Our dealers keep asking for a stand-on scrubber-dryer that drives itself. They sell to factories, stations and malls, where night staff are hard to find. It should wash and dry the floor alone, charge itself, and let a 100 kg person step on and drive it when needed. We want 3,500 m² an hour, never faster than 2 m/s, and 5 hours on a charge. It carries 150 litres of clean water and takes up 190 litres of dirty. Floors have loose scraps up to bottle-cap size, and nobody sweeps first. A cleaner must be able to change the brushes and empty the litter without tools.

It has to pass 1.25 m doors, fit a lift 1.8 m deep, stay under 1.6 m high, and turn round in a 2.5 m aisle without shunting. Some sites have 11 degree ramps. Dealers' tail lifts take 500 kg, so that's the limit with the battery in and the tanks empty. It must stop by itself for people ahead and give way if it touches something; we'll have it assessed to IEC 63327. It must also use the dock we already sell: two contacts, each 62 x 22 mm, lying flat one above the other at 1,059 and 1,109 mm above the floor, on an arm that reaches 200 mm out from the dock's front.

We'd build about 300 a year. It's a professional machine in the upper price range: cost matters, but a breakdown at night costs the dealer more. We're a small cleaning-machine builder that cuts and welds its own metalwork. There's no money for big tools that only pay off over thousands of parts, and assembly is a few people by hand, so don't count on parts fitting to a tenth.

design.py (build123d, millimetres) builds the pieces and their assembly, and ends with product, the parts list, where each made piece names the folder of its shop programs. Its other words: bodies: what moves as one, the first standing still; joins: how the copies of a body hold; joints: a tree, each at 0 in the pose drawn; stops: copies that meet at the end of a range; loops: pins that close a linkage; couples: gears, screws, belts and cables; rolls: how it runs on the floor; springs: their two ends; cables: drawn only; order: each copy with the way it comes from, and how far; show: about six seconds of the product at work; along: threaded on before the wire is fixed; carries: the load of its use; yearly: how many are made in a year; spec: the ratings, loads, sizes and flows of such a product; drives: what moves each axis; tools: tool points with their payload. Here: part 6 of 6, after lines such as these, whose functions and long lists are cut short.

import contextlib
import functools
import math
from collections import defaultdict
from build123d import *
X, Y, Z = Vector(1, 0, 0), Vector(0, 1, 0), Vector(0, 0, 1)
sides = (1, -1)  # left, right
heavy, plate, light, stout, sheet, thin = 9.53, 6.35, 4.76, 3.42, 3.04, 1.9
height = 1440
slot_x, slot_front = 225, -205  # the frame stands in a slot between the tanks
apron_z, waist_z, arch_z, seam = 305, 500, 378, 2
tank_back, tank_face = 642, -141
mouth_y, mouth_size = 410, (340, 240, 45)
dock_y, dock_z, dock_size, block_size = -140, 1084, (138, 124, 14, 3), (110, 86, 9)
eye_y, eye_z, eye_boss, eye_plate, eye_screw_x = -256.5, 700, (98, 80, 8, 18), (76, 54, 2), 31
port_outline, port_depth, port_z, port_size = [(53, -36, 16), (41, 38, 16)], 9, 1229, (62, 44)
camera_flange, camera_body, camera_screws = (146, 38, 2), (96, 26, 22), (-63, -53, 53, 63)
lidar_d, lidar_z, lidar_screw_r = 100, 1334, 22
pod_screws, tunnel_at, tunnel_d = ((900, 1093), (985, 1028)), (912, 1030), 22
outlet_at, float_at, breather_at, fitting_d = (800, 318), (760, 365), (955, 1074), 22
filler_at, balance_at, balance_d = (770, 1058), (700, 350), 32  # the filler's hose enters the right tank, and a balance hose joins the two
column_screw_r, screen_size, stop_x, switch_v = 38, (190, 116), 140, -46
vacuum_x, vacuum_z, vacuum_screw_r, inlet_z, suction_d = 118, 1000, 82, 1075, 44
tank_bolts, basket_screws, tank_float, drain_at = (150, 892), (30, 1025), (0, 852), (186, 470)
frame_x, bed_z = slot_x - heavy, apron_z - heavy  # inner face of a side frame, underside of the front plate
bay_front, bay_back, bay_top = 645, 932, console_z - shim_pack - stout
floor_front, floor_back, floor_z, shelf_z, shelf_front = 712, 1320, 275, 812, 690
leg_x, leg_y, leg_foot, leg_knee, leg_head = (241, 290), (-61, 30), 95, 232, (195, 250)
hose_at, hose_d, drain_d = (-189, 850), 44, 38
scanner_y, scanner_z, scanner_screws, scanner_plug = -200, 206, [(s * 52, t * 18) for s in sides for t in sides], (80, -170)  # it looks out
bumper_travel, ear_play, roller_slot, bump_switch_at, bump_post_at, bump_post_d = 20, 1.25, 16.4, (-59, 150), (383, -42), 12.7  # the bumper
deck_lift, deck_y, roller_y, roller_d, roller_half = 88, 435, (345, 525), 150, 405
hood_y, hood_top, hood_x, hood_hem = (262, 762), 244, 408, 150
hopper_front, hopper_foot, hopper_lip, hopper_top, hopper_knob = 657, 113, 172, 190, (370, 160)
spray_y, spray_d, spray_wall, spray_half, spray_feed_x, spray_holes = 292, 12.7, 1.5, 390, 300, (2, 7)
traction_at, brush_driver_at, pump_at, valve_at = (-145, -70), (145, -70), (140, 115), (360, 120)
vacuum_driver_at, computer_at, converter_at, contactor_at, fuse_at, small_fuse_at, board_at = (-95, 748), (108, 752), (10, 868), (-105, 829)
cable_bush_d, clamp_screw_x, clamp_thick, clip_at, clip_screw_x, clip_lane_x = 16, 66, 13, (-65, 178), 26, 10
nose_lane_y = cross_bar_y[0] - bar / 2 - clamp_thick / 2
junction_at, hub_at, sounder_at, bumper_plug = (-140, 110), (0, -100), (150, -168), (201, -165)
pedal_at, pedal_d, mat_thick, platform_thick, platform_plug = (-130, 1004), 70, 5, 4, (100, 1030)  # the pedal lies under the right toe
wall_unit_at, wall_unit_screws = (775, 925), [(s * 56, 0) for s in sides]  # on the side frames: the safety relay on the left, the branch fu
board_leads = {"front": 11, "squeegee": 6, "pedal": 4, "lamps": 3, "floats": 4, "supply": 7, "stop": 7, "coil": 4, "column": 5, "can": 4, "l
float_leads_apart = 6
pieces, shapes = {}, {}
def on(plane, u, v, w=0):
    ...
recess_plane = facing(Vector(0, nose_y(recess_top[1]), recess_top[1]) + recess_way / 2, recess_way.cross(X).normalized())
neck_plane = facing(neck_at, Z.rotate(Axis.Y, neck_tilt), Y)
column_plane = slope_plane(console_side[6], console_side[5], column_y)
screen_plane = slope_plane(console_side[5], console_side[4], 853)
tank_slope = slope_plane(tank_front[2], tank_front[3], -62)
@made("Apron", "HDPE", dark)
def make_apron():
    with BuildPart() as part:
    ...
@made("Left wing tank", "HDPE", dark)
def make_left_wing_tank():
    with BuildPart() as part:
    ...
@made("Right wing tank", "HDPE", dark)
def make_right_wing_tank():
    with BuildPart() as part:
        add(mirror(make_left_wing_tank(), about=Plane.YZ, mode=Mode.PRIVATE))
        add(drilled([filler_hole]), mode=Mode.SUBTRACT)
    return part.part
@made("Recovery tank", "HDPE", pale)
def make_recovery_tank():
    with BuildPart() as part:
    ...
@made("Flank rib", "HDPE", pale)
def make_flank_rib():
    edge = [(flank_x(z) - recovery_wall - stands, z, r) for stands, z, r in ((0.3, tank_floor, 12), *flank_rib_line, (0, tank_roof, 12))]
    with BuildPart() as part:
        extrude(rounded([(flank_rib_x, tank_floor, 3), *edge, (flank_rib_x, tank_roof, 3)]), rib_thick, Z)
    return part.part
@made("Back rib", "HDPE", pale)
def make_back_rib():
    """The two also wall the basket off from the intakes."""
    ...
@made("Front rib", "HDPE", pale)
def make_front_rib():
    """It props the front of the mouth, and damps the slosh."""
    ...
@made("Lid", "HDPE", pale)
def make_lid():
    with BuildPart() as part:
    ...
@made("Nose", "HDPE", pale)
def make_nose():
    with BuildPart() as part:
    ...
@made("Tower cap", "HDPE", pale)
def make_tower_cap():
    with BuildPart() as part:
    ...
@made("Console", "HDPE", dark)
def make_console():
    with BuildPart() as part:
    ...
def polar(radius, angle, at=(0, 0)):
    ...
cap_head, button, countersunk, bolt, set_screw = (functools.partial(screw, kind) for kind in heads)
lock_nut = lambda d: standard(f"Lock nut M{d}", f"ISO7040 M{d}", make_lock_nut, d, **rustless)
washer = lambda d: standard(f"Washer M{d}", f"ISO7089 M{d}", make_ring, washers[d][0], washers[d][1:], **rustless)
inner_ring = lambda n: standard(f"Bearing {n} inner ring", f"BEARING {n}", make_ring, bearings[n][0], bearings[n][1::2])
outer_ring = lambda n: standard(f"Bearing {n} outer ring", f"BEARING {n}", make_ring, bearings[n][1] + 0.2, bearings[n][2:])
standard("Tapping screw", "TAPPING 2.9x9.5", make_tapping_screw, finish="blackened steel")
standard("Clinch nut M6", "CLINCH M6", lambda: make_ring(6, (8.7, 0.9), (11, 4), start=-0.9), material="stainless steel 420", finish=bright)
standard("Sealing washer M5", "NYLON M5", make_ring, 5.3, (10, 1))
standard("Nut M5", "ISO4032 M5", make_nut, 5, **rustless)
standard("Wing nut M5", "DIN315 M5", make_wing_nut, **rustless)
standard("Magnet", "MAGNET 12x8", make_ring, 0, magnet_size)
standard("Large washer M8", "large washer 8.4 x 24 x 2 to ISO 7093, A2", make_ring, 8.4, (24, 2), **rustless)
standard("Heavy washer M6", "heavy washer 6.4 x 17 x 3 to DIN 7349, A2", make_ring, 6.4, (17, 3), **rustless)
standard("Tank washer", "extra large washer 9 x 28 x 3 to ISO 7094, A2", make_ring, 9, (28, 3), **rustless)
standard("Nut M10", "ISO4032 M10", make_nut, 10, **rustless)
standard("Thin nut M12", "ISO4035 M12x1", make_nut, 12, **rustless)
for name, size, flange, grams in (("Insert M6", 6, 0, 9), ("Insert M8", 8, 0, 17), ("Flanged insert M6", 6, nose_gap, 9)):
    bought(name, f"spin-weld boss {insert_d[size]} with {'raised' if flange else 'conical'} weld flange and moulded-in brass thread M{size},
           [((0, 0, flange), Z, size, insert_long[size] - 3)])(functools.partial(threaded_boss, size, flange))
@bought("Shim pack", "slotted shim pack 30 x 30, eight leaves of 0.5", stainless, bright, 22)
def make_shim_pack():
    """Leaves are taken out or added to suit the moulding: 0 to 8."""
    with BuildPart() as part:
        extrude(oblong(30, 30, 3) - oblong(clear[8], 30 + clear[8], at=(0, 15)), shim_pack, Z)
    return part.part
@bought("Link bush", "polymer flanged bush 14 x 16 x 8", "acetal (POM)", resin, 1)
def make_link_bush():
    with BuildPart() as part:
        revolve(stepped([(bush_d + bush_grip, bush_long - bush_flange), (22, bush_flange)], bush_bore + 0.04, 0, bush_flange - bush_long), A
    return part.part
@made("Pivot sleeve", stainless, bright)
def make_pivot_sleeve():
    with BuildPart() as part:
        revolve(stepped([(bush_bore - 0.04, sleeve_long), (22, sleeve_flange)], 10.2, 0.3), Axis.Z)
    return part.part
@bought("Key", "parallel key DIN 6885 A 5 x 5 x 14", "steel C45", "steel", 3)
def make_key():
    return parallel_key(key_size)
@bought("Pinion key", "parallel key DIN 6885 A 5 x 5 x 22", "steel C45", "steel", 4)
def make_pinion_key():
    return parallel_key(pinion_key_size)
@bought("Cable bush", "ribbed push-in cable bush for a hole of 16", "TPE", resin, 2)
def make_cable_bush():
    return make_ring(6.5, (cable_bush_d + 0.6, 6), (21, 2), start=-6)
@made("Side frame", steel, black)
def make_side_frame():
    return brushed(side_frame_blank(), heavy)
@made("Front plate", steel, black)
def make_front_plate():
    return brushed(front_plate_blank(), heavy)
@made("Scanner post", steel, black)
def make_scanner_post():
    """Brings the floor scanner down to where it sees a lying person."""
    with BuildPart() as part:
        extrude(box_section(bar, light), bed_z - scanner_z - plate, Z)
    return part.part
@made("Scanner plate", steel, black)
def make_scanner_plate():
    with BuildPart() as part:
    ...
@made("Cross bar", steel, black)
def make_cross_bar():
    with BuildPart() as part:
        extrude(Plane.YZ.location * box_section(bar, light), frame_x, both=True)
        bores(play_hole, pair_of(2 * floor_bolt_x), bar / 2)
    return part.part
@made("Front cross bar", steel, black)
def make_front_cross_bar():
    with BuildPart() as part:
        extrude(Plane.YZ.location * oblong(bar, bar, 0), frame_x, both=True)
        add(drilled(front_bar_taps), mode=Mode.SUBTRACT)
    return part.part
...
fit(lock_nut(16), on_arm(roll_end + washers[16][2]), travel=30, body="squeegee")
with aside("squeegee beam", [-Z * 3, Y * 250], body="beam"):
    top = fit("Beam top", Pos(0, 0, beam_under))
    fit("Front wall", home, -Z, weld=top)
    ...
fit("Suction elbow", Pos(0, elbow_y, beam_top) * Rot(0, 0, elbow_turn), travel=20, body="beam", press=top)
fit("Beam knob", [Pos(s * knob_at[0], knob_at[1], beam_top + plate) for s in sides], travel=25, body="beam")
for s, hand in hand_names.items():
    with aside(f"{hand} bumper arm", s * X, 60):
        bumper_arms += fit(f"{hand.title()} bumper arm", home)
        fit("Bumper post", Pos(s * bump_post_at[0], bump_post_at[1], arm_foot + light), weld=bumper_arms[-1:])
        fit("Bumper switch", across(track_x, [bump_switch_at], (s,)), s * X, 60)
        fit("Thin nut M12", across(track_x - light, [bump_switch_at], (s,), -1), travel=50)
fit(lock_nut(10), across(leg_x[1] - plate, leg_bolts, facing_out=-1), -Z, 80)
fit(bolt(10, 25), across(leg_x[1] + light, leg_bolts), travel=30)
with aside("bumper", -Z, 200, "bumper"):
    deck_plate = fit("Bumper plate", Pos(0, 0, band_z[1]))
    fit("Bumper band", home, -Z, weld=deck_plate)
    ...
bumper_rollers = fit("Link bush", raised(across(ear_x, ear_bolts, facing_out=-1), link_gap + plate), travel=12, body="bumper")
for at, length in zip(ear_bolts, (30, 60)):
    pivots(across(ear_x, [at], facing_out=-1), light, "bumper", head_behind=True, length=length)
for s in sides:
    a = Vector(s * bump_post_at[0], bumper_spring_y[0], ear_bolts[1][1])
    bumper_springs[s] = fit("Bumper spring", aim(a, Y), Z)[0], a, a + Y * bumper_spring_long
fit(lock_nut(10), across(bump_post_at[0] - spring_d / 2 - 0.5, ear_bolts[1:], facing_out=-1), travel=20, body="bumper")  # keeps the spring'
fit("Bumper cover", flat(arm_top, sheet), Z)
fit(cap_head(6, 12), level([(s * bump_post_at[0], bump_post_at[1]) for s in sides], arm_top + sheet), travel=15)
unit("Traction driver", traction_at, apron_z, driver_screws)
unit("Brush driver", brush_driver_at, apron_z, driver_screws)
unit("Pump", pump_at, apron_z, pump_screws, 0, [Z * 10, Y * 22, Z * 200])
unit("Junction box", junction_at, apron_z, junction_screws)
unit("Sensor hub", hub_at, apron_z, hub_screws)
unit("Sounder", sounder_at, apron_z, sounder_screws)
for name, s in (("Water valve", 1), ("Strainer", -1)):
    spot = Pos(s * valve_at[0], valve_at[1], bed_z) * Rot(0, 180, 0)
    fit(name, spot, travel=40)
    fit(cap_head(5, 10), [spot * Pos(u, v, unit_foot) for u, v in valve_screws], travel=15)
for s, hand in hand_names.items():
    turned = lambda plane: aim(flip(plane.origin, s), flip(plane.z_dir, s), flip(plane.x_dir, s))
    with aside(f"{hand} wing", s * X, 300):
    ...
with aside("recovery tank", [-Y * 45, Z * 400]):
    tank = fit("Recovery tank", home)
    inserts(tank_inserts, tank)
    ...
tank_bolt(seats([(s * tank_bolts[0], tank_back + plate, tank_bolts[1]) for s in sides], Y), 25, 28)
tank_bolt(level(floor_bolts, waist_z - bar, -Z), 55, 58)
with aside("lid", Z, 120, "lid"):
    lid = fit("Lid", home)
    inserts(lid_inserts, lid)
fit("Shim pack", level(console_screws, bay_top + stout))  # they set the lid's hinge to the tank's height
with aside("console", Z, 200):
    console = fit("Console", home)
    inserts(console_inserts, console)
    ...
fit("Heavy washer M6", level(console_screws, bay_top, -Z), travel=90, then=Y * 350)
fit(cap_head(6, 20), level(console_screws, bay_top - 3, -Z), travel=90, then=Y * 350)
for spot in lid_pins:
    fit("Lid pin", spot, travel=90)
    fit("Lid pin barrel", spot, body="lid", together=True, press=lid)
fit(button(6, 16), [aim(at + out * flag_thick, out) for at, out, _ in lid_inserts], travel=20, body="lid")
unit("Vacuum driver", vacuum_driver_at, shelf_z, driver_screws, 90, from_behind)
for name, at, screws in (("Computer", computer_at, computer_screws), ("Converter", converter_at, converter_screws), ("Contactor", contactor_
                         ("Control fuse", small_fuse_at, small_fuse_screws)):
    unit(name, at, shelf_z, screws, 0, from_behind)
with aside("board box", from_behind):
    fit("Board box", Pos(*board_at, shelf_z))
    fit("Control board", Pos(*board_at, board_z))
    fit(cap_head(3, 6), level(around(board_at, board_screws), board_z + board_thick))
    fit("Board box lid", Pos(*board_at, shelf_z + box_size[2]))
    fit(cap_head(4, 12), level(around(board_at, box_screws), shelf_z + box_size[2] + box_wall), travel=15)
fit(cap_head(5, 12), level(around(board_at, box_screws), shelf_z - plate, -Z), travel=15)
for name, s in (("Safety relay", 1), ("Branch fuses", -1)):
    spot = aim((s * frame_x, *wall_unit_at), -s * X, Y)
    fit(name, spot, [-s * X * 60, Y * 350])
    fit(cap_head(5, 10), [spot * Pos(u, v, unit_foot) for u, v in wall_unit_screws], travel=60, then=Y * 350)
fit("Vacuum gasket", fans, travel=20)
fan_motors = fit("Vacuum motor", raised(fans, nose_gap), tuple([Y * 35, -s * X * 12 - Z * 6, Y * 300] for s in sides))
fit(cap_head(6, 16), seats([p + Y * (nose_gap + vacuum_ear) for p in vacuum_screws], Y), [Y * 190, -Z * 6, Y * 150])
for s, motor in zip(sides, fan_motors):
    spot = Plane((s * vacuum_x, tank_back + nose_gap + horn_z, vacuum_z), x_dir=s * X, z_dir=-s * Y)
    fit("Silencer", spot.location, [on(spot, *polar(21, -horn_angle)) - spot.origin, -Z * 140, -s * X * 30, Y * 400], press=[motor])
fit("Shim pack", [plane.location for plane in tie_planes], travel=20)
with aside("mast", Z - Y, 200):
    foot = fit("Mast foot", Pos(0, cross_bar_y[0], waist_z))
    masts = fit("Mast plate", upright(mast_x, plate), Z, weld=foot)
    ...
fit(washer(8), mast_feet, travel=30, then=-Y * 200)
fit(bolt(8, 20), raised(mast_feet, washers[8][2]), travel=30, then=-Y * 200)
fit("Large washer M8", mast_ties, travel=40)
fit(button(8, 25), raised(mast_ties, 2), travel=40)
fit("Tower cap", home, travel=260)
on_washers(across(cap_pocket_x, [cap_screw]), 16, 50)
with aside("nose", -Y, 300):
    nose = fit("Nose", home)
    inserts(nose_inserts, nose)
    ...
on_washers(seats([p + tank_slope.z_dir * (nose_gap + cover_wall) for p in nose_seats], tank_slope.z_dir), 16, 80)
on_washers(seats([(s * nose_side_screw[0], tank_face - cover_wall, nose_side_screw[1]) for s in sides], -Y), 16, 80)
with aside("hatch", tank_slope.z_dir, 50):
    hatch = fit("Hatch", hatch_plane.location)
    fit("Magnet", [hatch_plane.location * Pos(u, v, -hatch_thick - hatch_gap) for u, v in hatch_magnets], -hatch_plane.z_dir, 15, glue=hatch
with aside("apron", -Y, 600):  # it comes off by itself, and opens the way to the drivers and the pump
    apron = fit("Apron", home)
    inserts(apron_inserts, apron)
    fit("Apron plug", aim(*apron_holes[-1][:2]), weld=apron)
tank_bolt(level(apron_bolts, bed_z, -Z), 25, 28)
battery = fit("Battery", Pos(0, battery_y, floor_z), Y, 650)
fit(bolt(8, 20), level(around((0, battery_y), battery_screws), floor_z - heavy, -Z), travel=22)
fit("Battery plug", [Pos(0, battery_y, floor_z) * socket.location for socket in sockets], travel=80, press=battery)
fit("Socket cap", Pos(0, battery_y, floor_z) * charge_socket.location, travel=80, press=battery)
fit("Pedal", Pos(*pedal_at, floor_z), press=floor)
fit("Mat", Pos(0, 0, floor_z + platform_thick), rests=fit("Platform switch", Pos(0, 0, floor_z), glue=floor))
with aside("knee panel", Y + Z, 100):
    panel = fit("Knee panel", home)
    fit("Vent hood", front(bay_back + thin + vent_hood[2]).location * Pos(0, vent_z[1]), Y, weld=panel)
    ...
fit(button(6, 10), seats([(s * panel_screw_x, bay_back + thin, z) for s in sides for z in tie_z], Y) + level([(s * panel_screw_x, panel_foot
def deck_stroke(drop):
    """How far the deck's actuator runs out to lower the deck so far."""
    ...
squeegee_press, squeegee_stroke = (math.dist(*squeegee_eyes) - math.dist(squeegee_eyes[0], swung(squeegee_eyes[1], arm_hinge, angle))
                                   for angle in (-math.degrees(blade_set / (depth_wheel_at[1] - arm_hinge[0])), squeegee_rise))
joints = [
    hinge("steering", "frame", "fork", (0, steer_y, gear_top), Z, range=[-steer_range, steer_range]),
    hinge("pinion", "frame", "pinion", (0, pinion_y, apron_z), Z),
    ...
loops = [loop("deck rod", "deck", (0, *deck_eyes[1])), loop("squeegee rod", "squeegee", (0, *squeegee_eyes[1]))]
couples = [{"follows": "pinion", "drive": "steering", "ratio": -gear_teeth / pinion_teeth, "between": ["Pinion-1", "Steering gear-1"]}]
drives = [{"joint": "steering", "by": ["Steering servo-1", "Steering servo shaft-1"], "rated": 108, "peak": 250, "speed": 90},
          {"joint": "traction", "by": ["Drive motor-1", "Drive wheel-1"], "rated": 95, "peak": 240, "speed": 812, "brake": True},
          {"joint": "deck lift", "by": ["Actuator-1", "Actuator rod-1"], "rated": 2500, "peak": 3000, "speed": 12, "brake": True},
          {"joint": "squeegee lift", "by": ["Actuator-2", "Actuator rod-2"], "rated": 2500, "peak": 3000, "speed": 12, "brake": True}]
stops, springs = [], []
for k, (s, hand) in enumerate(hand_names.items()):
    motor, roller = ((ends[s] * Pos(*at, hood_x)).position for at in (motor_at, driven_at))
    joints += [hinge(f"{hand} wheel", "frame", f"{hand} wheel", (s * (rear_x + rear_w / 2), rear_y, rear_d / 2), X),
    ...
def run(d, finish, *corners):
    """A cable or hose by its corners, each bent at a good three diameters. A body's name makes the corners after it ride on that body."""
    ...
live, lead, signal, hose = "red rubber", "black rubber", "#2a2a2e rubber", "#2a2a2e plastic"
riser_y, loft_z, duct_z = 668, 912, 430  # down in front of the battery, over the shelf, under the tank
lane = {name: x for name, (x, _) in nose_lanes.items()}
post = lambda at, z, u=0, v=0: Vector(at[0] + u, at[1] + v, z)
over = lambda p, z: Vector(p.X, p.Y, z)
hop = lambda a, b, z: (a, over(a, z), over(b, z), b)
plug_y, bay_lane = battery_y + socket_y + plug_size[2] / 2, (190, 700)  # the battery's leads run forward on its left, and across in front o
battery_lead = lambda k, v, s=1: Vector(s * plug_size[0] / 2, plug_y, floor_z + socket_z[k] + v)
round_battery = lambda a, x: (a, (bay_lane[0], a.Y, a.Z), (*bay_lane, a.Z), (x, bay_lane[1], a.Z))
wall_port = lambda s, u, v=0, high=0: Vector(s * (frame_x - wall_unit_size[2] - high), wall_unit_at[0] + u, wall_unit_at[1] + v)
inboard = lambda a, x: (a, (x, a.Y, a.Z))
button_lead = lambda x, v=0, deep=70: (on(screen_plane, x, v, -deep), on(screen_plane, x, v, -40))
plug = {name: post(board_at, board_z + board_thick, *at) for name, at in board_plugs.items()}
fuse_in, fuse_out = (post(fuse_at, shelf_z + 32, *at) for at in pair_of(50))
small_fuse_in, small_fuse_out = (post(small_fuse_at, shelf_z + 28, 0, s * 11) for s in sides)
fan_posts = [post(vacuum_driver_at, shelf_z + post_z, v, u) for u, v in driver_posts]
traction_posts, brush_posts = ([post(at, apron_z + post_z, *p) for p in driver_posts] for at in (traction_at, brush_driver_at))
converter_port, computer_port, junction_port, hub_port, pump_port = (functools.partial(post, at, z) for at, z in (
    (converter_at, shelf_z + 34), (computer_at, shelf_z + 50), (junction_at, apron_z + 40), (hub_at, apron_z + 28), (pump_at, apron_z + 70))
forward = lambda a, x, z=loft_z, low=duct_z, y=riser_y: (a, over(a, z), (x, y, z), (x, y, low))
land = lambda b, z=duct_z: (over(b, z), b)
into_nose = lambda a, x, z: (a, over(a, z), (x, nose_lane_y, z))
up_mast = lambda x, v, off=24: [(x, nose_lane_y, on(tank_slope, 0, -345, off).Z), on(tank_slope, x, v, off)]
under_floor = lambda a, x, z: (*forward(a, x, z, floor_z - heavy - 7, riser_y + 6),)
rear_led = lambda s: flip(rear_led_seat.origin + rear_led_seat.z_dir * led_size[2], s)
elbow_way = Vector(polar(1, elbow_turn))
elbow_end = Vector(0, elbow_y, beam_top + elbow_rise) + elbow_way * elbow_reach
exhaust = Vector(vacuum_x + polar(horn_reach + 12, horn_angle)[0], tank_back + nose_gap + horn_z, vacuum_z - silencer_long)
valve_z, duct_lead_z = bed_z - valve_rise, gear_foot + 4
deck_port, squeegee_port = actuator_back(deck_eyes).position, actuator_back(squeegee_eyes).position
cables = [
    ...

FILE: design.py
    *(run(8, lead, start, over(start, 900), (s * vacuum_x, start.Y + 24, 925), (s * vacuum_x, start.Y + 24, vacuum_z - 45)) for s, start in ((1, fan_posts[4]), (-1, fan_posts[1]))),
    *(run(10, colour, (x, dock_y + 9, dock_z + 14), (x, on(tank_slope, 0, 18, 24).Y, dock_z + 14), up_mast(x, 0)[0], (x, nose_lane_y, 385), (back, 30, 385),
          *((back, clip_at[1] + by, apron_z + clamp_thick / 2) for by in (-40, 35)), (back, 340, 385), (back, bay_lane[1], 385), *round_battery(battery_lead(1, v), back)[::-1])
      for colour, x, back, v in ((live, lane["plus"], clip_at[0] - clip_lane_x, 0), (lead, lane["minus"], clip_at[0] + clip_lane_x, -14))),
    run(3, signal, *round_battery(battery_lead(1, 8.5), 10)[:3], (10, bay_lane[1] + 12, 768), (-65, bay_lane[1] + 12, 768), (-65, bay_lane[1] + 12, 385), (-65, 340, 385), (-65, 200, 350), (-62, 30, 398), (lane["link"], nose_lane_y, 398), *up_mast(lane["link"], -12),
        (lane["link"] + 8, dock_y + 30, dock_z - 14), (lane["link"] + 8, dock_y + 9, dock_z - 14)),
    run(5, live, *hop(fuse_out, small_fuse_in, 890)),
    run(5, live, small_fuse_out, over(small_fuse_out, 930), (100, 890, 930), (stop_x, 870, 1040), on(screen_plane, stop_x, 0, -75), on(screen_plane, stop_x, 0, -40)),
    run(5, live, on(screen_plane, stop_x + 6, 0, -40), on(screen_plane, stop_x + 6, 0, -75), (stop_x + 10, 880, 1030), *land(converter_port(-16, 20), 900)),
    run(5, lead, *hop(fan_posts[0], converter_port(-16, -20), 888)),
    run(6, lead, *hop(converter_port(16, -20), computer_port(-60, 35), 890)),
    run(board_leads["supply"], lead, *hop(converter_port(16, 20), plug["supply"], 882)),
    run(board_leads["coil"], lead, plug["coil"], over(plug["coil"], 872), (85, 920, 872), (-30, 920, 866), post(contactor_at, shelf_z + 50, 20, 54), post(contactor_at, shelf_z + 50, 0, 44), post(contactor_at, shelf_z + 50, 0, 26)),
    run(board_leads["stop"], lead, *hop(plug["stop"], wall_port(1, 36, -12), 913)[:2], (150, wall_unit_at[0] + 36, 913), wall_port(1, 36, -12)),
    run(5, signal, *inboard(wall_port(1, 36, 12), 150), (120, 850, 1000), (80, 850, 1116), *button_lead(-stop_x, 0, 62)),
    run(4, signal, *inboard(wall_port(1, 14, -12), 160), (120, 789, 940), (0, 812, 930), (contactor_at[0] + 46, 815, 890), post(contactor_at, shelf_z + 50, 44, -14), post(contactor_at, shelf_z + 50, 22, -14)),
    run(5, signal, *inboard(wall_port(1, 14, 32), 165), (170, 860, 1000), (stop_x + 22, 880, 1060), *button_lead(stop_x, -switch_v)),
    run(4, signal, *inboard(wall_port(1, 26, 32), 155), (90, 895, 990), (60, 898, 1100), (-60, 896, 1112), *button_lead(-stop_x, -switch_v, 56)),
    run(4, signal, *hop(computer_port(30, 30), wall_port(1, 26, -30), 895)[:2], (165, wall_unit_at[0] + 26, 895), wall_port(1, 26, -30)),
    run(4, signal, *inboard(wall_port(1, 0, -34), 160), (40, 720, 875), (40, riser_y + 6, 870), (40, riser_y + 6, floor_z - heavy - 7), (40, 800, floor_z - heavy - 7), (85, 840, floor_z - heavy - 7),
        (platform_plug[0], platform_plug[1] - 45, 240), (*platform_plug, 240), (*platform_plug, floor_z)),
    run(6, signal, *inboard(wall_port(1, -14, 4), 140), (91, riser_y, 914), (91, riser_y, 422), (98, 420, 424), (-20, 260, 418), *land(junction_port(20, 0), 422)),
    *(run(3, signal, (s * (track_x - bump_switch_long), *bump_switch_at), (s * 345, *bump_switch_at), (s * 300, leg_y[0] - 4, 165), (s * 275, leg_y[0] - 4, 235), (s * 235, leg_y[0] - 16, 285),
          (s * bumper_plug[0], bumper_plug[1] + 30, 280), (s * bumper_plug[0], bumper_plug[1], 280), (s * bumper_plug[0], bumper_plug[1], 375), *way, *land(junction_port(-30, v), way[-1][2]))
      for s, v, way in ((1, 0, ((208, 28, 375), (70, 50, 440), (-130, 100, 440))), (-1, -20, ((-205, 40, 375),)))),
    run(5, signal, *inboard(wall_port(1, -30, -12), 140), (99, riser_y, 905), (99, riser_y, 402), (108, 420, 398), (72, 280, 380), (72, -60, 380), *land(Vector(*scanner_plug, scanner_z - 13), 380), (*polar(44, 30, (0, scanner_y)), scanner_z - 13)),
    run(4, signal, *inboard(wall_port(1, -14, -12), 128), (118, riser_y, 880), (118, riser_y, 396), (100, 560, 380), (100, 330, 366), (-30, 290, 366), (-42, 60, 352), (-70, 0, 358), *land(traction_posts[5], 381)),
    run(board_leads["panel"], signal, plug["panel"], over(plug["panel"], 1040), (stop_x + 10, 815, 1085), *button_lead(stop_x, switch_v)),
    *(run(2, signal, *button_lead(stop_x - 6, switch_v + v, 56)[::-1], *button_lead(-stop_x, switch_v + v, 56)) for v in (-3, 3)),
    run(board_leads["column"], signal, plug["column"], over(plug["column"], 990), (50, 815, 1060), (40, 760, 1130), on(column_plane, 0, 0, -80), on(column_plane, 0, 0, -55)),
    run(6, signal, computer_port(-20, 45), over(computer_port(-20, 45), 900), (60, 850, 980), on(screen_plane, 60, 20, -70), on(screen_plane, 60, 20, -24)),
    run(board_leads["can"], signal, *hop(plug["can"], computer_port(50, 40), 890)),
    run(4, signal, *hop(computer_port(-70, 0), fan_posts[5], 882)),
    run(4, signal, *round_battery(battery_lead(1, 14), 90), (60, riser_y, 795), (60, riser_y, 885), *land(computer_port(-48, -40), 885)),
    run(board_leads["level"], signal, plug["level"], over(plug["level"], 905), (0, 740, 905), (0, 685, tank_float[1]), (0, tank_back + 14, tank_float[1])),

    *(run(board_leads["floats"], signal, *forward(plug["floats"] + X * s * float_leads_apart / 2, s * 211, 880, float_at[1] + 20, riser_y + 12), (s * 185, *float_at), (s * (slot_x - 14), *float_at)) for s in sides),
    run(board_leads["front"], lead, *forward(plug["front"], 80, 908), (85, 620, 395), (90, 280, 410), *land(junction_port(20, 35), 410)),
    run(7, signal, *forward(computer_port(20, -20), 110, 895, 440), (60, 200, 440), (60, -60, 426), *land(hub_port(36, 10), 426)),
    run(4, signal, *hop(junction_port(25, -40), traction_posts[5], 378)),
    run(4, signal, *hop(traction_posts[5], brush_posts[3], 378)),
    run(5, lead, junction_port(25, 10), over(junction_port(25, 10), 368), (-80, 165, 368), (60, 165, 350), (pump_at[0] - 30, 150, 350)),
    run(4, lead, junction_port(0, 45), over(junction_port(0, 45), 362), (-130, 203, 362), (-110, 203, 285), (200, 203, 285), (valve_at[0] - 30, 160, 245), (*valve_at, 235), (*valve_at, bed_z - 40)),
    run(3, lead, junction_port(10, -45), over(junction_port(10, -45), 366), (-75, -60, 366), (75, -140, 372), *land(post(sounder_at, apron_z + 30), 372)),
    run(6, lead, junction_port(-20, 35), over(junction_port(-20, 35), 375), (110, 250, 375), (110, 500, 385), "deck actuator", deck_port + X * 45, deck_port),
    run(board_leads["squeegee"], lead, *under_floor(plug["squeegee"], 48, 902), (48, 740, floor_z - heavy - 7), (105, 830, floor_z - heavy - 7), "squeegee actuator", squeegee_port + X * 45, squeegee_port),
    run(board_leads["pedal"], signal, *under_floor(plug["pedal"], 32, 890), (32, 730, floor_z - heavy - 7), (-70, 790, floor_z - heavy - 7), (-110, pedal_at[1] - 80, floor_z - heavy - 7), (pedal_at[0], pedal_at[1] - 40, 232), (*pedal_at, 232), (*pedal_at, floor_z - 20)),
    run(board_leads["lamps"], lead, *under_floor(plug["lamps"], 70, 888), (70, 712, floor_z - heavy - 7), (165, 760, floor_z - heavy - 7), (165, 1150, floor_z - heavy - 7), (200, rear_led(1).Y, 196), rear_led(1) + Vector(-1.5, 0, -32), rear_led(1) + Vector(-1.5, 0, 0)),
    run(3, lead, *(p for s in sides for p in [rear_led(s) + Vector(-1.5 * s, 12, 0), rear_led(s) + Vector(-1.5 * s, 12, -32), (s * 215, 1194, 196), (s * 170, 1194, 258)][::s])),
    *(run(3, lead, *into_nose(junction_port(-25 + 8 * s, -40), lane[hand], 388 + 4 * s), (lane[hand], nose_lane_y, lamp_z), flip(on(led_seat, 0, 0, -40), s), flip(on(led_seat, 0, 0, -led_size[2]), s))
      for s, hand in hand_names.items()),
    run(5, signal, *hop(hub_port(-8, 4), Vector(*scanner_plug, scanner_z - 13), 355), (*polar(44, 20, (0, scanner_y)), scanner_z - 13)),
    run(4, signal, *into_nose(hub_port(36, -10), lane["depth"], 400), (lane["depth"], nose_lane_y, on(recess_plane, 0, 0, -50).Z), on(recess_plane, lane["depth"], 0, -camera_body[2])),
    run(4, signal, *into_nose(hub_port(24, -10), lane["eye"], 405), (lane["eye"], nose_lane_y, 660), (0, -205, eye_z), (0, eye_y + 18, eye_z)),
    run(4, signal, *into_nose(hub_port(24, 10), lane["dock"], 415), *up_mast(lane["dock"], 60), on(port_camera, lane["dock"], -50, -10), on(port_camera, lane["dock"], -port_size[1] / 2 - 2, -10)),
    run(6, signal, *into_nose(hub_port(10, 10), lane["lidar"], 425), *up_mast(lane["lidar"], 70), (lane["lidar"], -31, 1195), (lane["lidar"], -10, 1222), (0, 0, 1290), (0, 0, lidar_z)),
    *(run(4, signal, computer_port(60 + 6 * s, 20), over(computer_port(60 + 6 * s, 20), 900), (150, tunnel_at[0], 960), (s * 150, *tunnel_at), (s * 374, *tunnel_at)) for s in sides),
    # hoses
    run(hose_d, hose, "beam", elbow_end, elbow_end + elbow_way * 120, "frame", (-180, 1062, 222), (hose_at[0] - 2, hose_at[1], 222), (*hose_at, 925), (0, 880, inlet_z), (0, tank_back + 34, inlet_z)),
    run(drain_d, hose, *((drain_at[0], y, z) for y, z in ((drain_at[1] + drain_reach, waist_z - drain_rise), (600, waist_z - drain_rise), (860, drain_port[1]), (1240, drain_port[1]), (1170, 670),
                                                          (bay_back + thin + 24, 720), (bay_back + thin + 24, 905)))),
    *(run(12, hose, (s * (slot_x - outlet_rise), outlet_at[0] - outlet_reach, outlet_at[1]), (s * (slot_x - outlet_rise), 672, outlet_at[1]), (s * 204, 600, 392), *way,
          (-valve_at[0] - u, y, z), (-valve_at[0] - u, valve_at[1] + valve_reach, valve_z))
      for s, (u, _), y, z, way in zip(sides, strainer_inlets, (246, 212), (valve_z + 22, valve_z + 6), (((200, 350, 392), (60, 262, 330), (-190, 246, valve_z + 22)), ((-200, 350, 392), (-190, 212, valve_z + 6))))),
    run(12, hose, (valve_reach - valve_at[0], valve_at[1], valve_z), (-190, valve_at[1], valve_z), (-110, 212, valve_z), (95, 212, valve_z), (95, 212, 425), *land(pump_port(0, 30), 425)),
    run(12, hose, (pump_at[0], pump_at[1] + 65, 355), (pump_at[0], 222, 355), (pump_at[0], 222, valve_z), (200, valve_at[1], valve_z), (valve_at[0] - valve_reach, valve_at[1], valve_z)),
    run(12, hose, (valve_at[0], valve_at[1] + valve_reach, valve_z), (valve_at[0], 200, valve_z), (385, 285, 335), (385, 366, 335),  # a loop, for the deck's whole drop
        "deck", (spray_feed_x, 366, hood_top + barb_rise), (spray_feed_x, spray_y + barb_reach, hood_top + barb_rise)),
    run(hose_d, hose, on(neck_plane, 0, 0, -filler_deep), on(neck_plane, 0, 0, -90), (-30, 735, 1122), (-141, *filler_at), (34 - slot_x, *filler_at)),
    run(drain_d, hose, *((s * (slot_x - 34), *balance_at) for s in sides)),
    *(run(drain_d, hose, flip(exhaust, s), flip(exhaust - Z * 30, s), (s * x, 660, 470), (s * x, 652, 350), (s * x, 600, 295)) for s, x in zip(sides, (144, exhaust.X)))]

product = {
    "name": "Stand-on autonomous scrubber-dryer",
    "yearly": 300,
    "pieces": pieces,
    "bodies": bodies,
    "joins": joins,
    "joints": joints,
    "loops": loops,
    "couples": couples,
    "stops": stops,
    "springs": springs,
    "drives": drives,
    "tools": [{"on": "Hopper-1", "at": [0, (hopper_front + hopper_back) / 2, hopper_foot + 30], "payload_kg": 5}, {"on": "Recovery tank-1", "at": [0, 300, 750], "payload_kg": 190},
              *({"on": f"{hand.title()} wing tank-1", "at": [s * 320, 900, 650], "payload_kg": 75} for s, hand in hand_names.items())],
    "rolls": {"along": list(-Y), "wheels": [["traction", "Drive wheel-1"], ["left wheel", "Rear tyre-1"], ["right wheel", "Rear tyre-2"]], "driven_by": "traction"},
    "cables": cables,
    "order": benches[0]["steps"],
    "show": [{"move": {"squeegee lift": squeegee_stroke}, "seconds": 0.7},
             {"move": {"deck lift": deck_stroke(deck_lift), "squeegee lift": 0}, "seconds": 1.2},
             {"light": True, "seconds": 0.3},
             {"move": {"traction": 360, "front roller": 1800, "rear roller": 1800}, "seconds": 2, "steady": True},
             {"move": {"steering": 90, "hand wheel": 180, "squeegee swing": 8, "front roller": 2700, "rear roller": 2700}, "seconds": 1},
             {"move": {"steering": 0, "hand wheel": 0, "squeegee swing": 0, "deck lift": 0}, "seconds": 1.2}],
    "carries": [{"on": ["Mat-1"], "newtons": 1000}],  # the rider
    "spec": {"size": [1100, 1630, height], "grams": 450000, "volts": 36, "watts": 4500, "flows": [
        {"of": "water", "bar": 1, "in": [spray_feed_x, spray_y + barb_reach - 2, hood_top + barb_rise], "out": [spray_jets[0], spray_y, spray_z - spray_d / 2 + 1], "bore": spray_holes[0]},
        {"of": "air", "in": [0, tank_back + 30, inlet_z], "out": list(exhaust + Z * 10), "bore": 12},
        {"of": "water", "in": [0, mouth_y, 800], "out": [drain_at[0], drain_at[1] + drain_reach - 2, waist_z - drain_rise], "bore": 25}]},
}
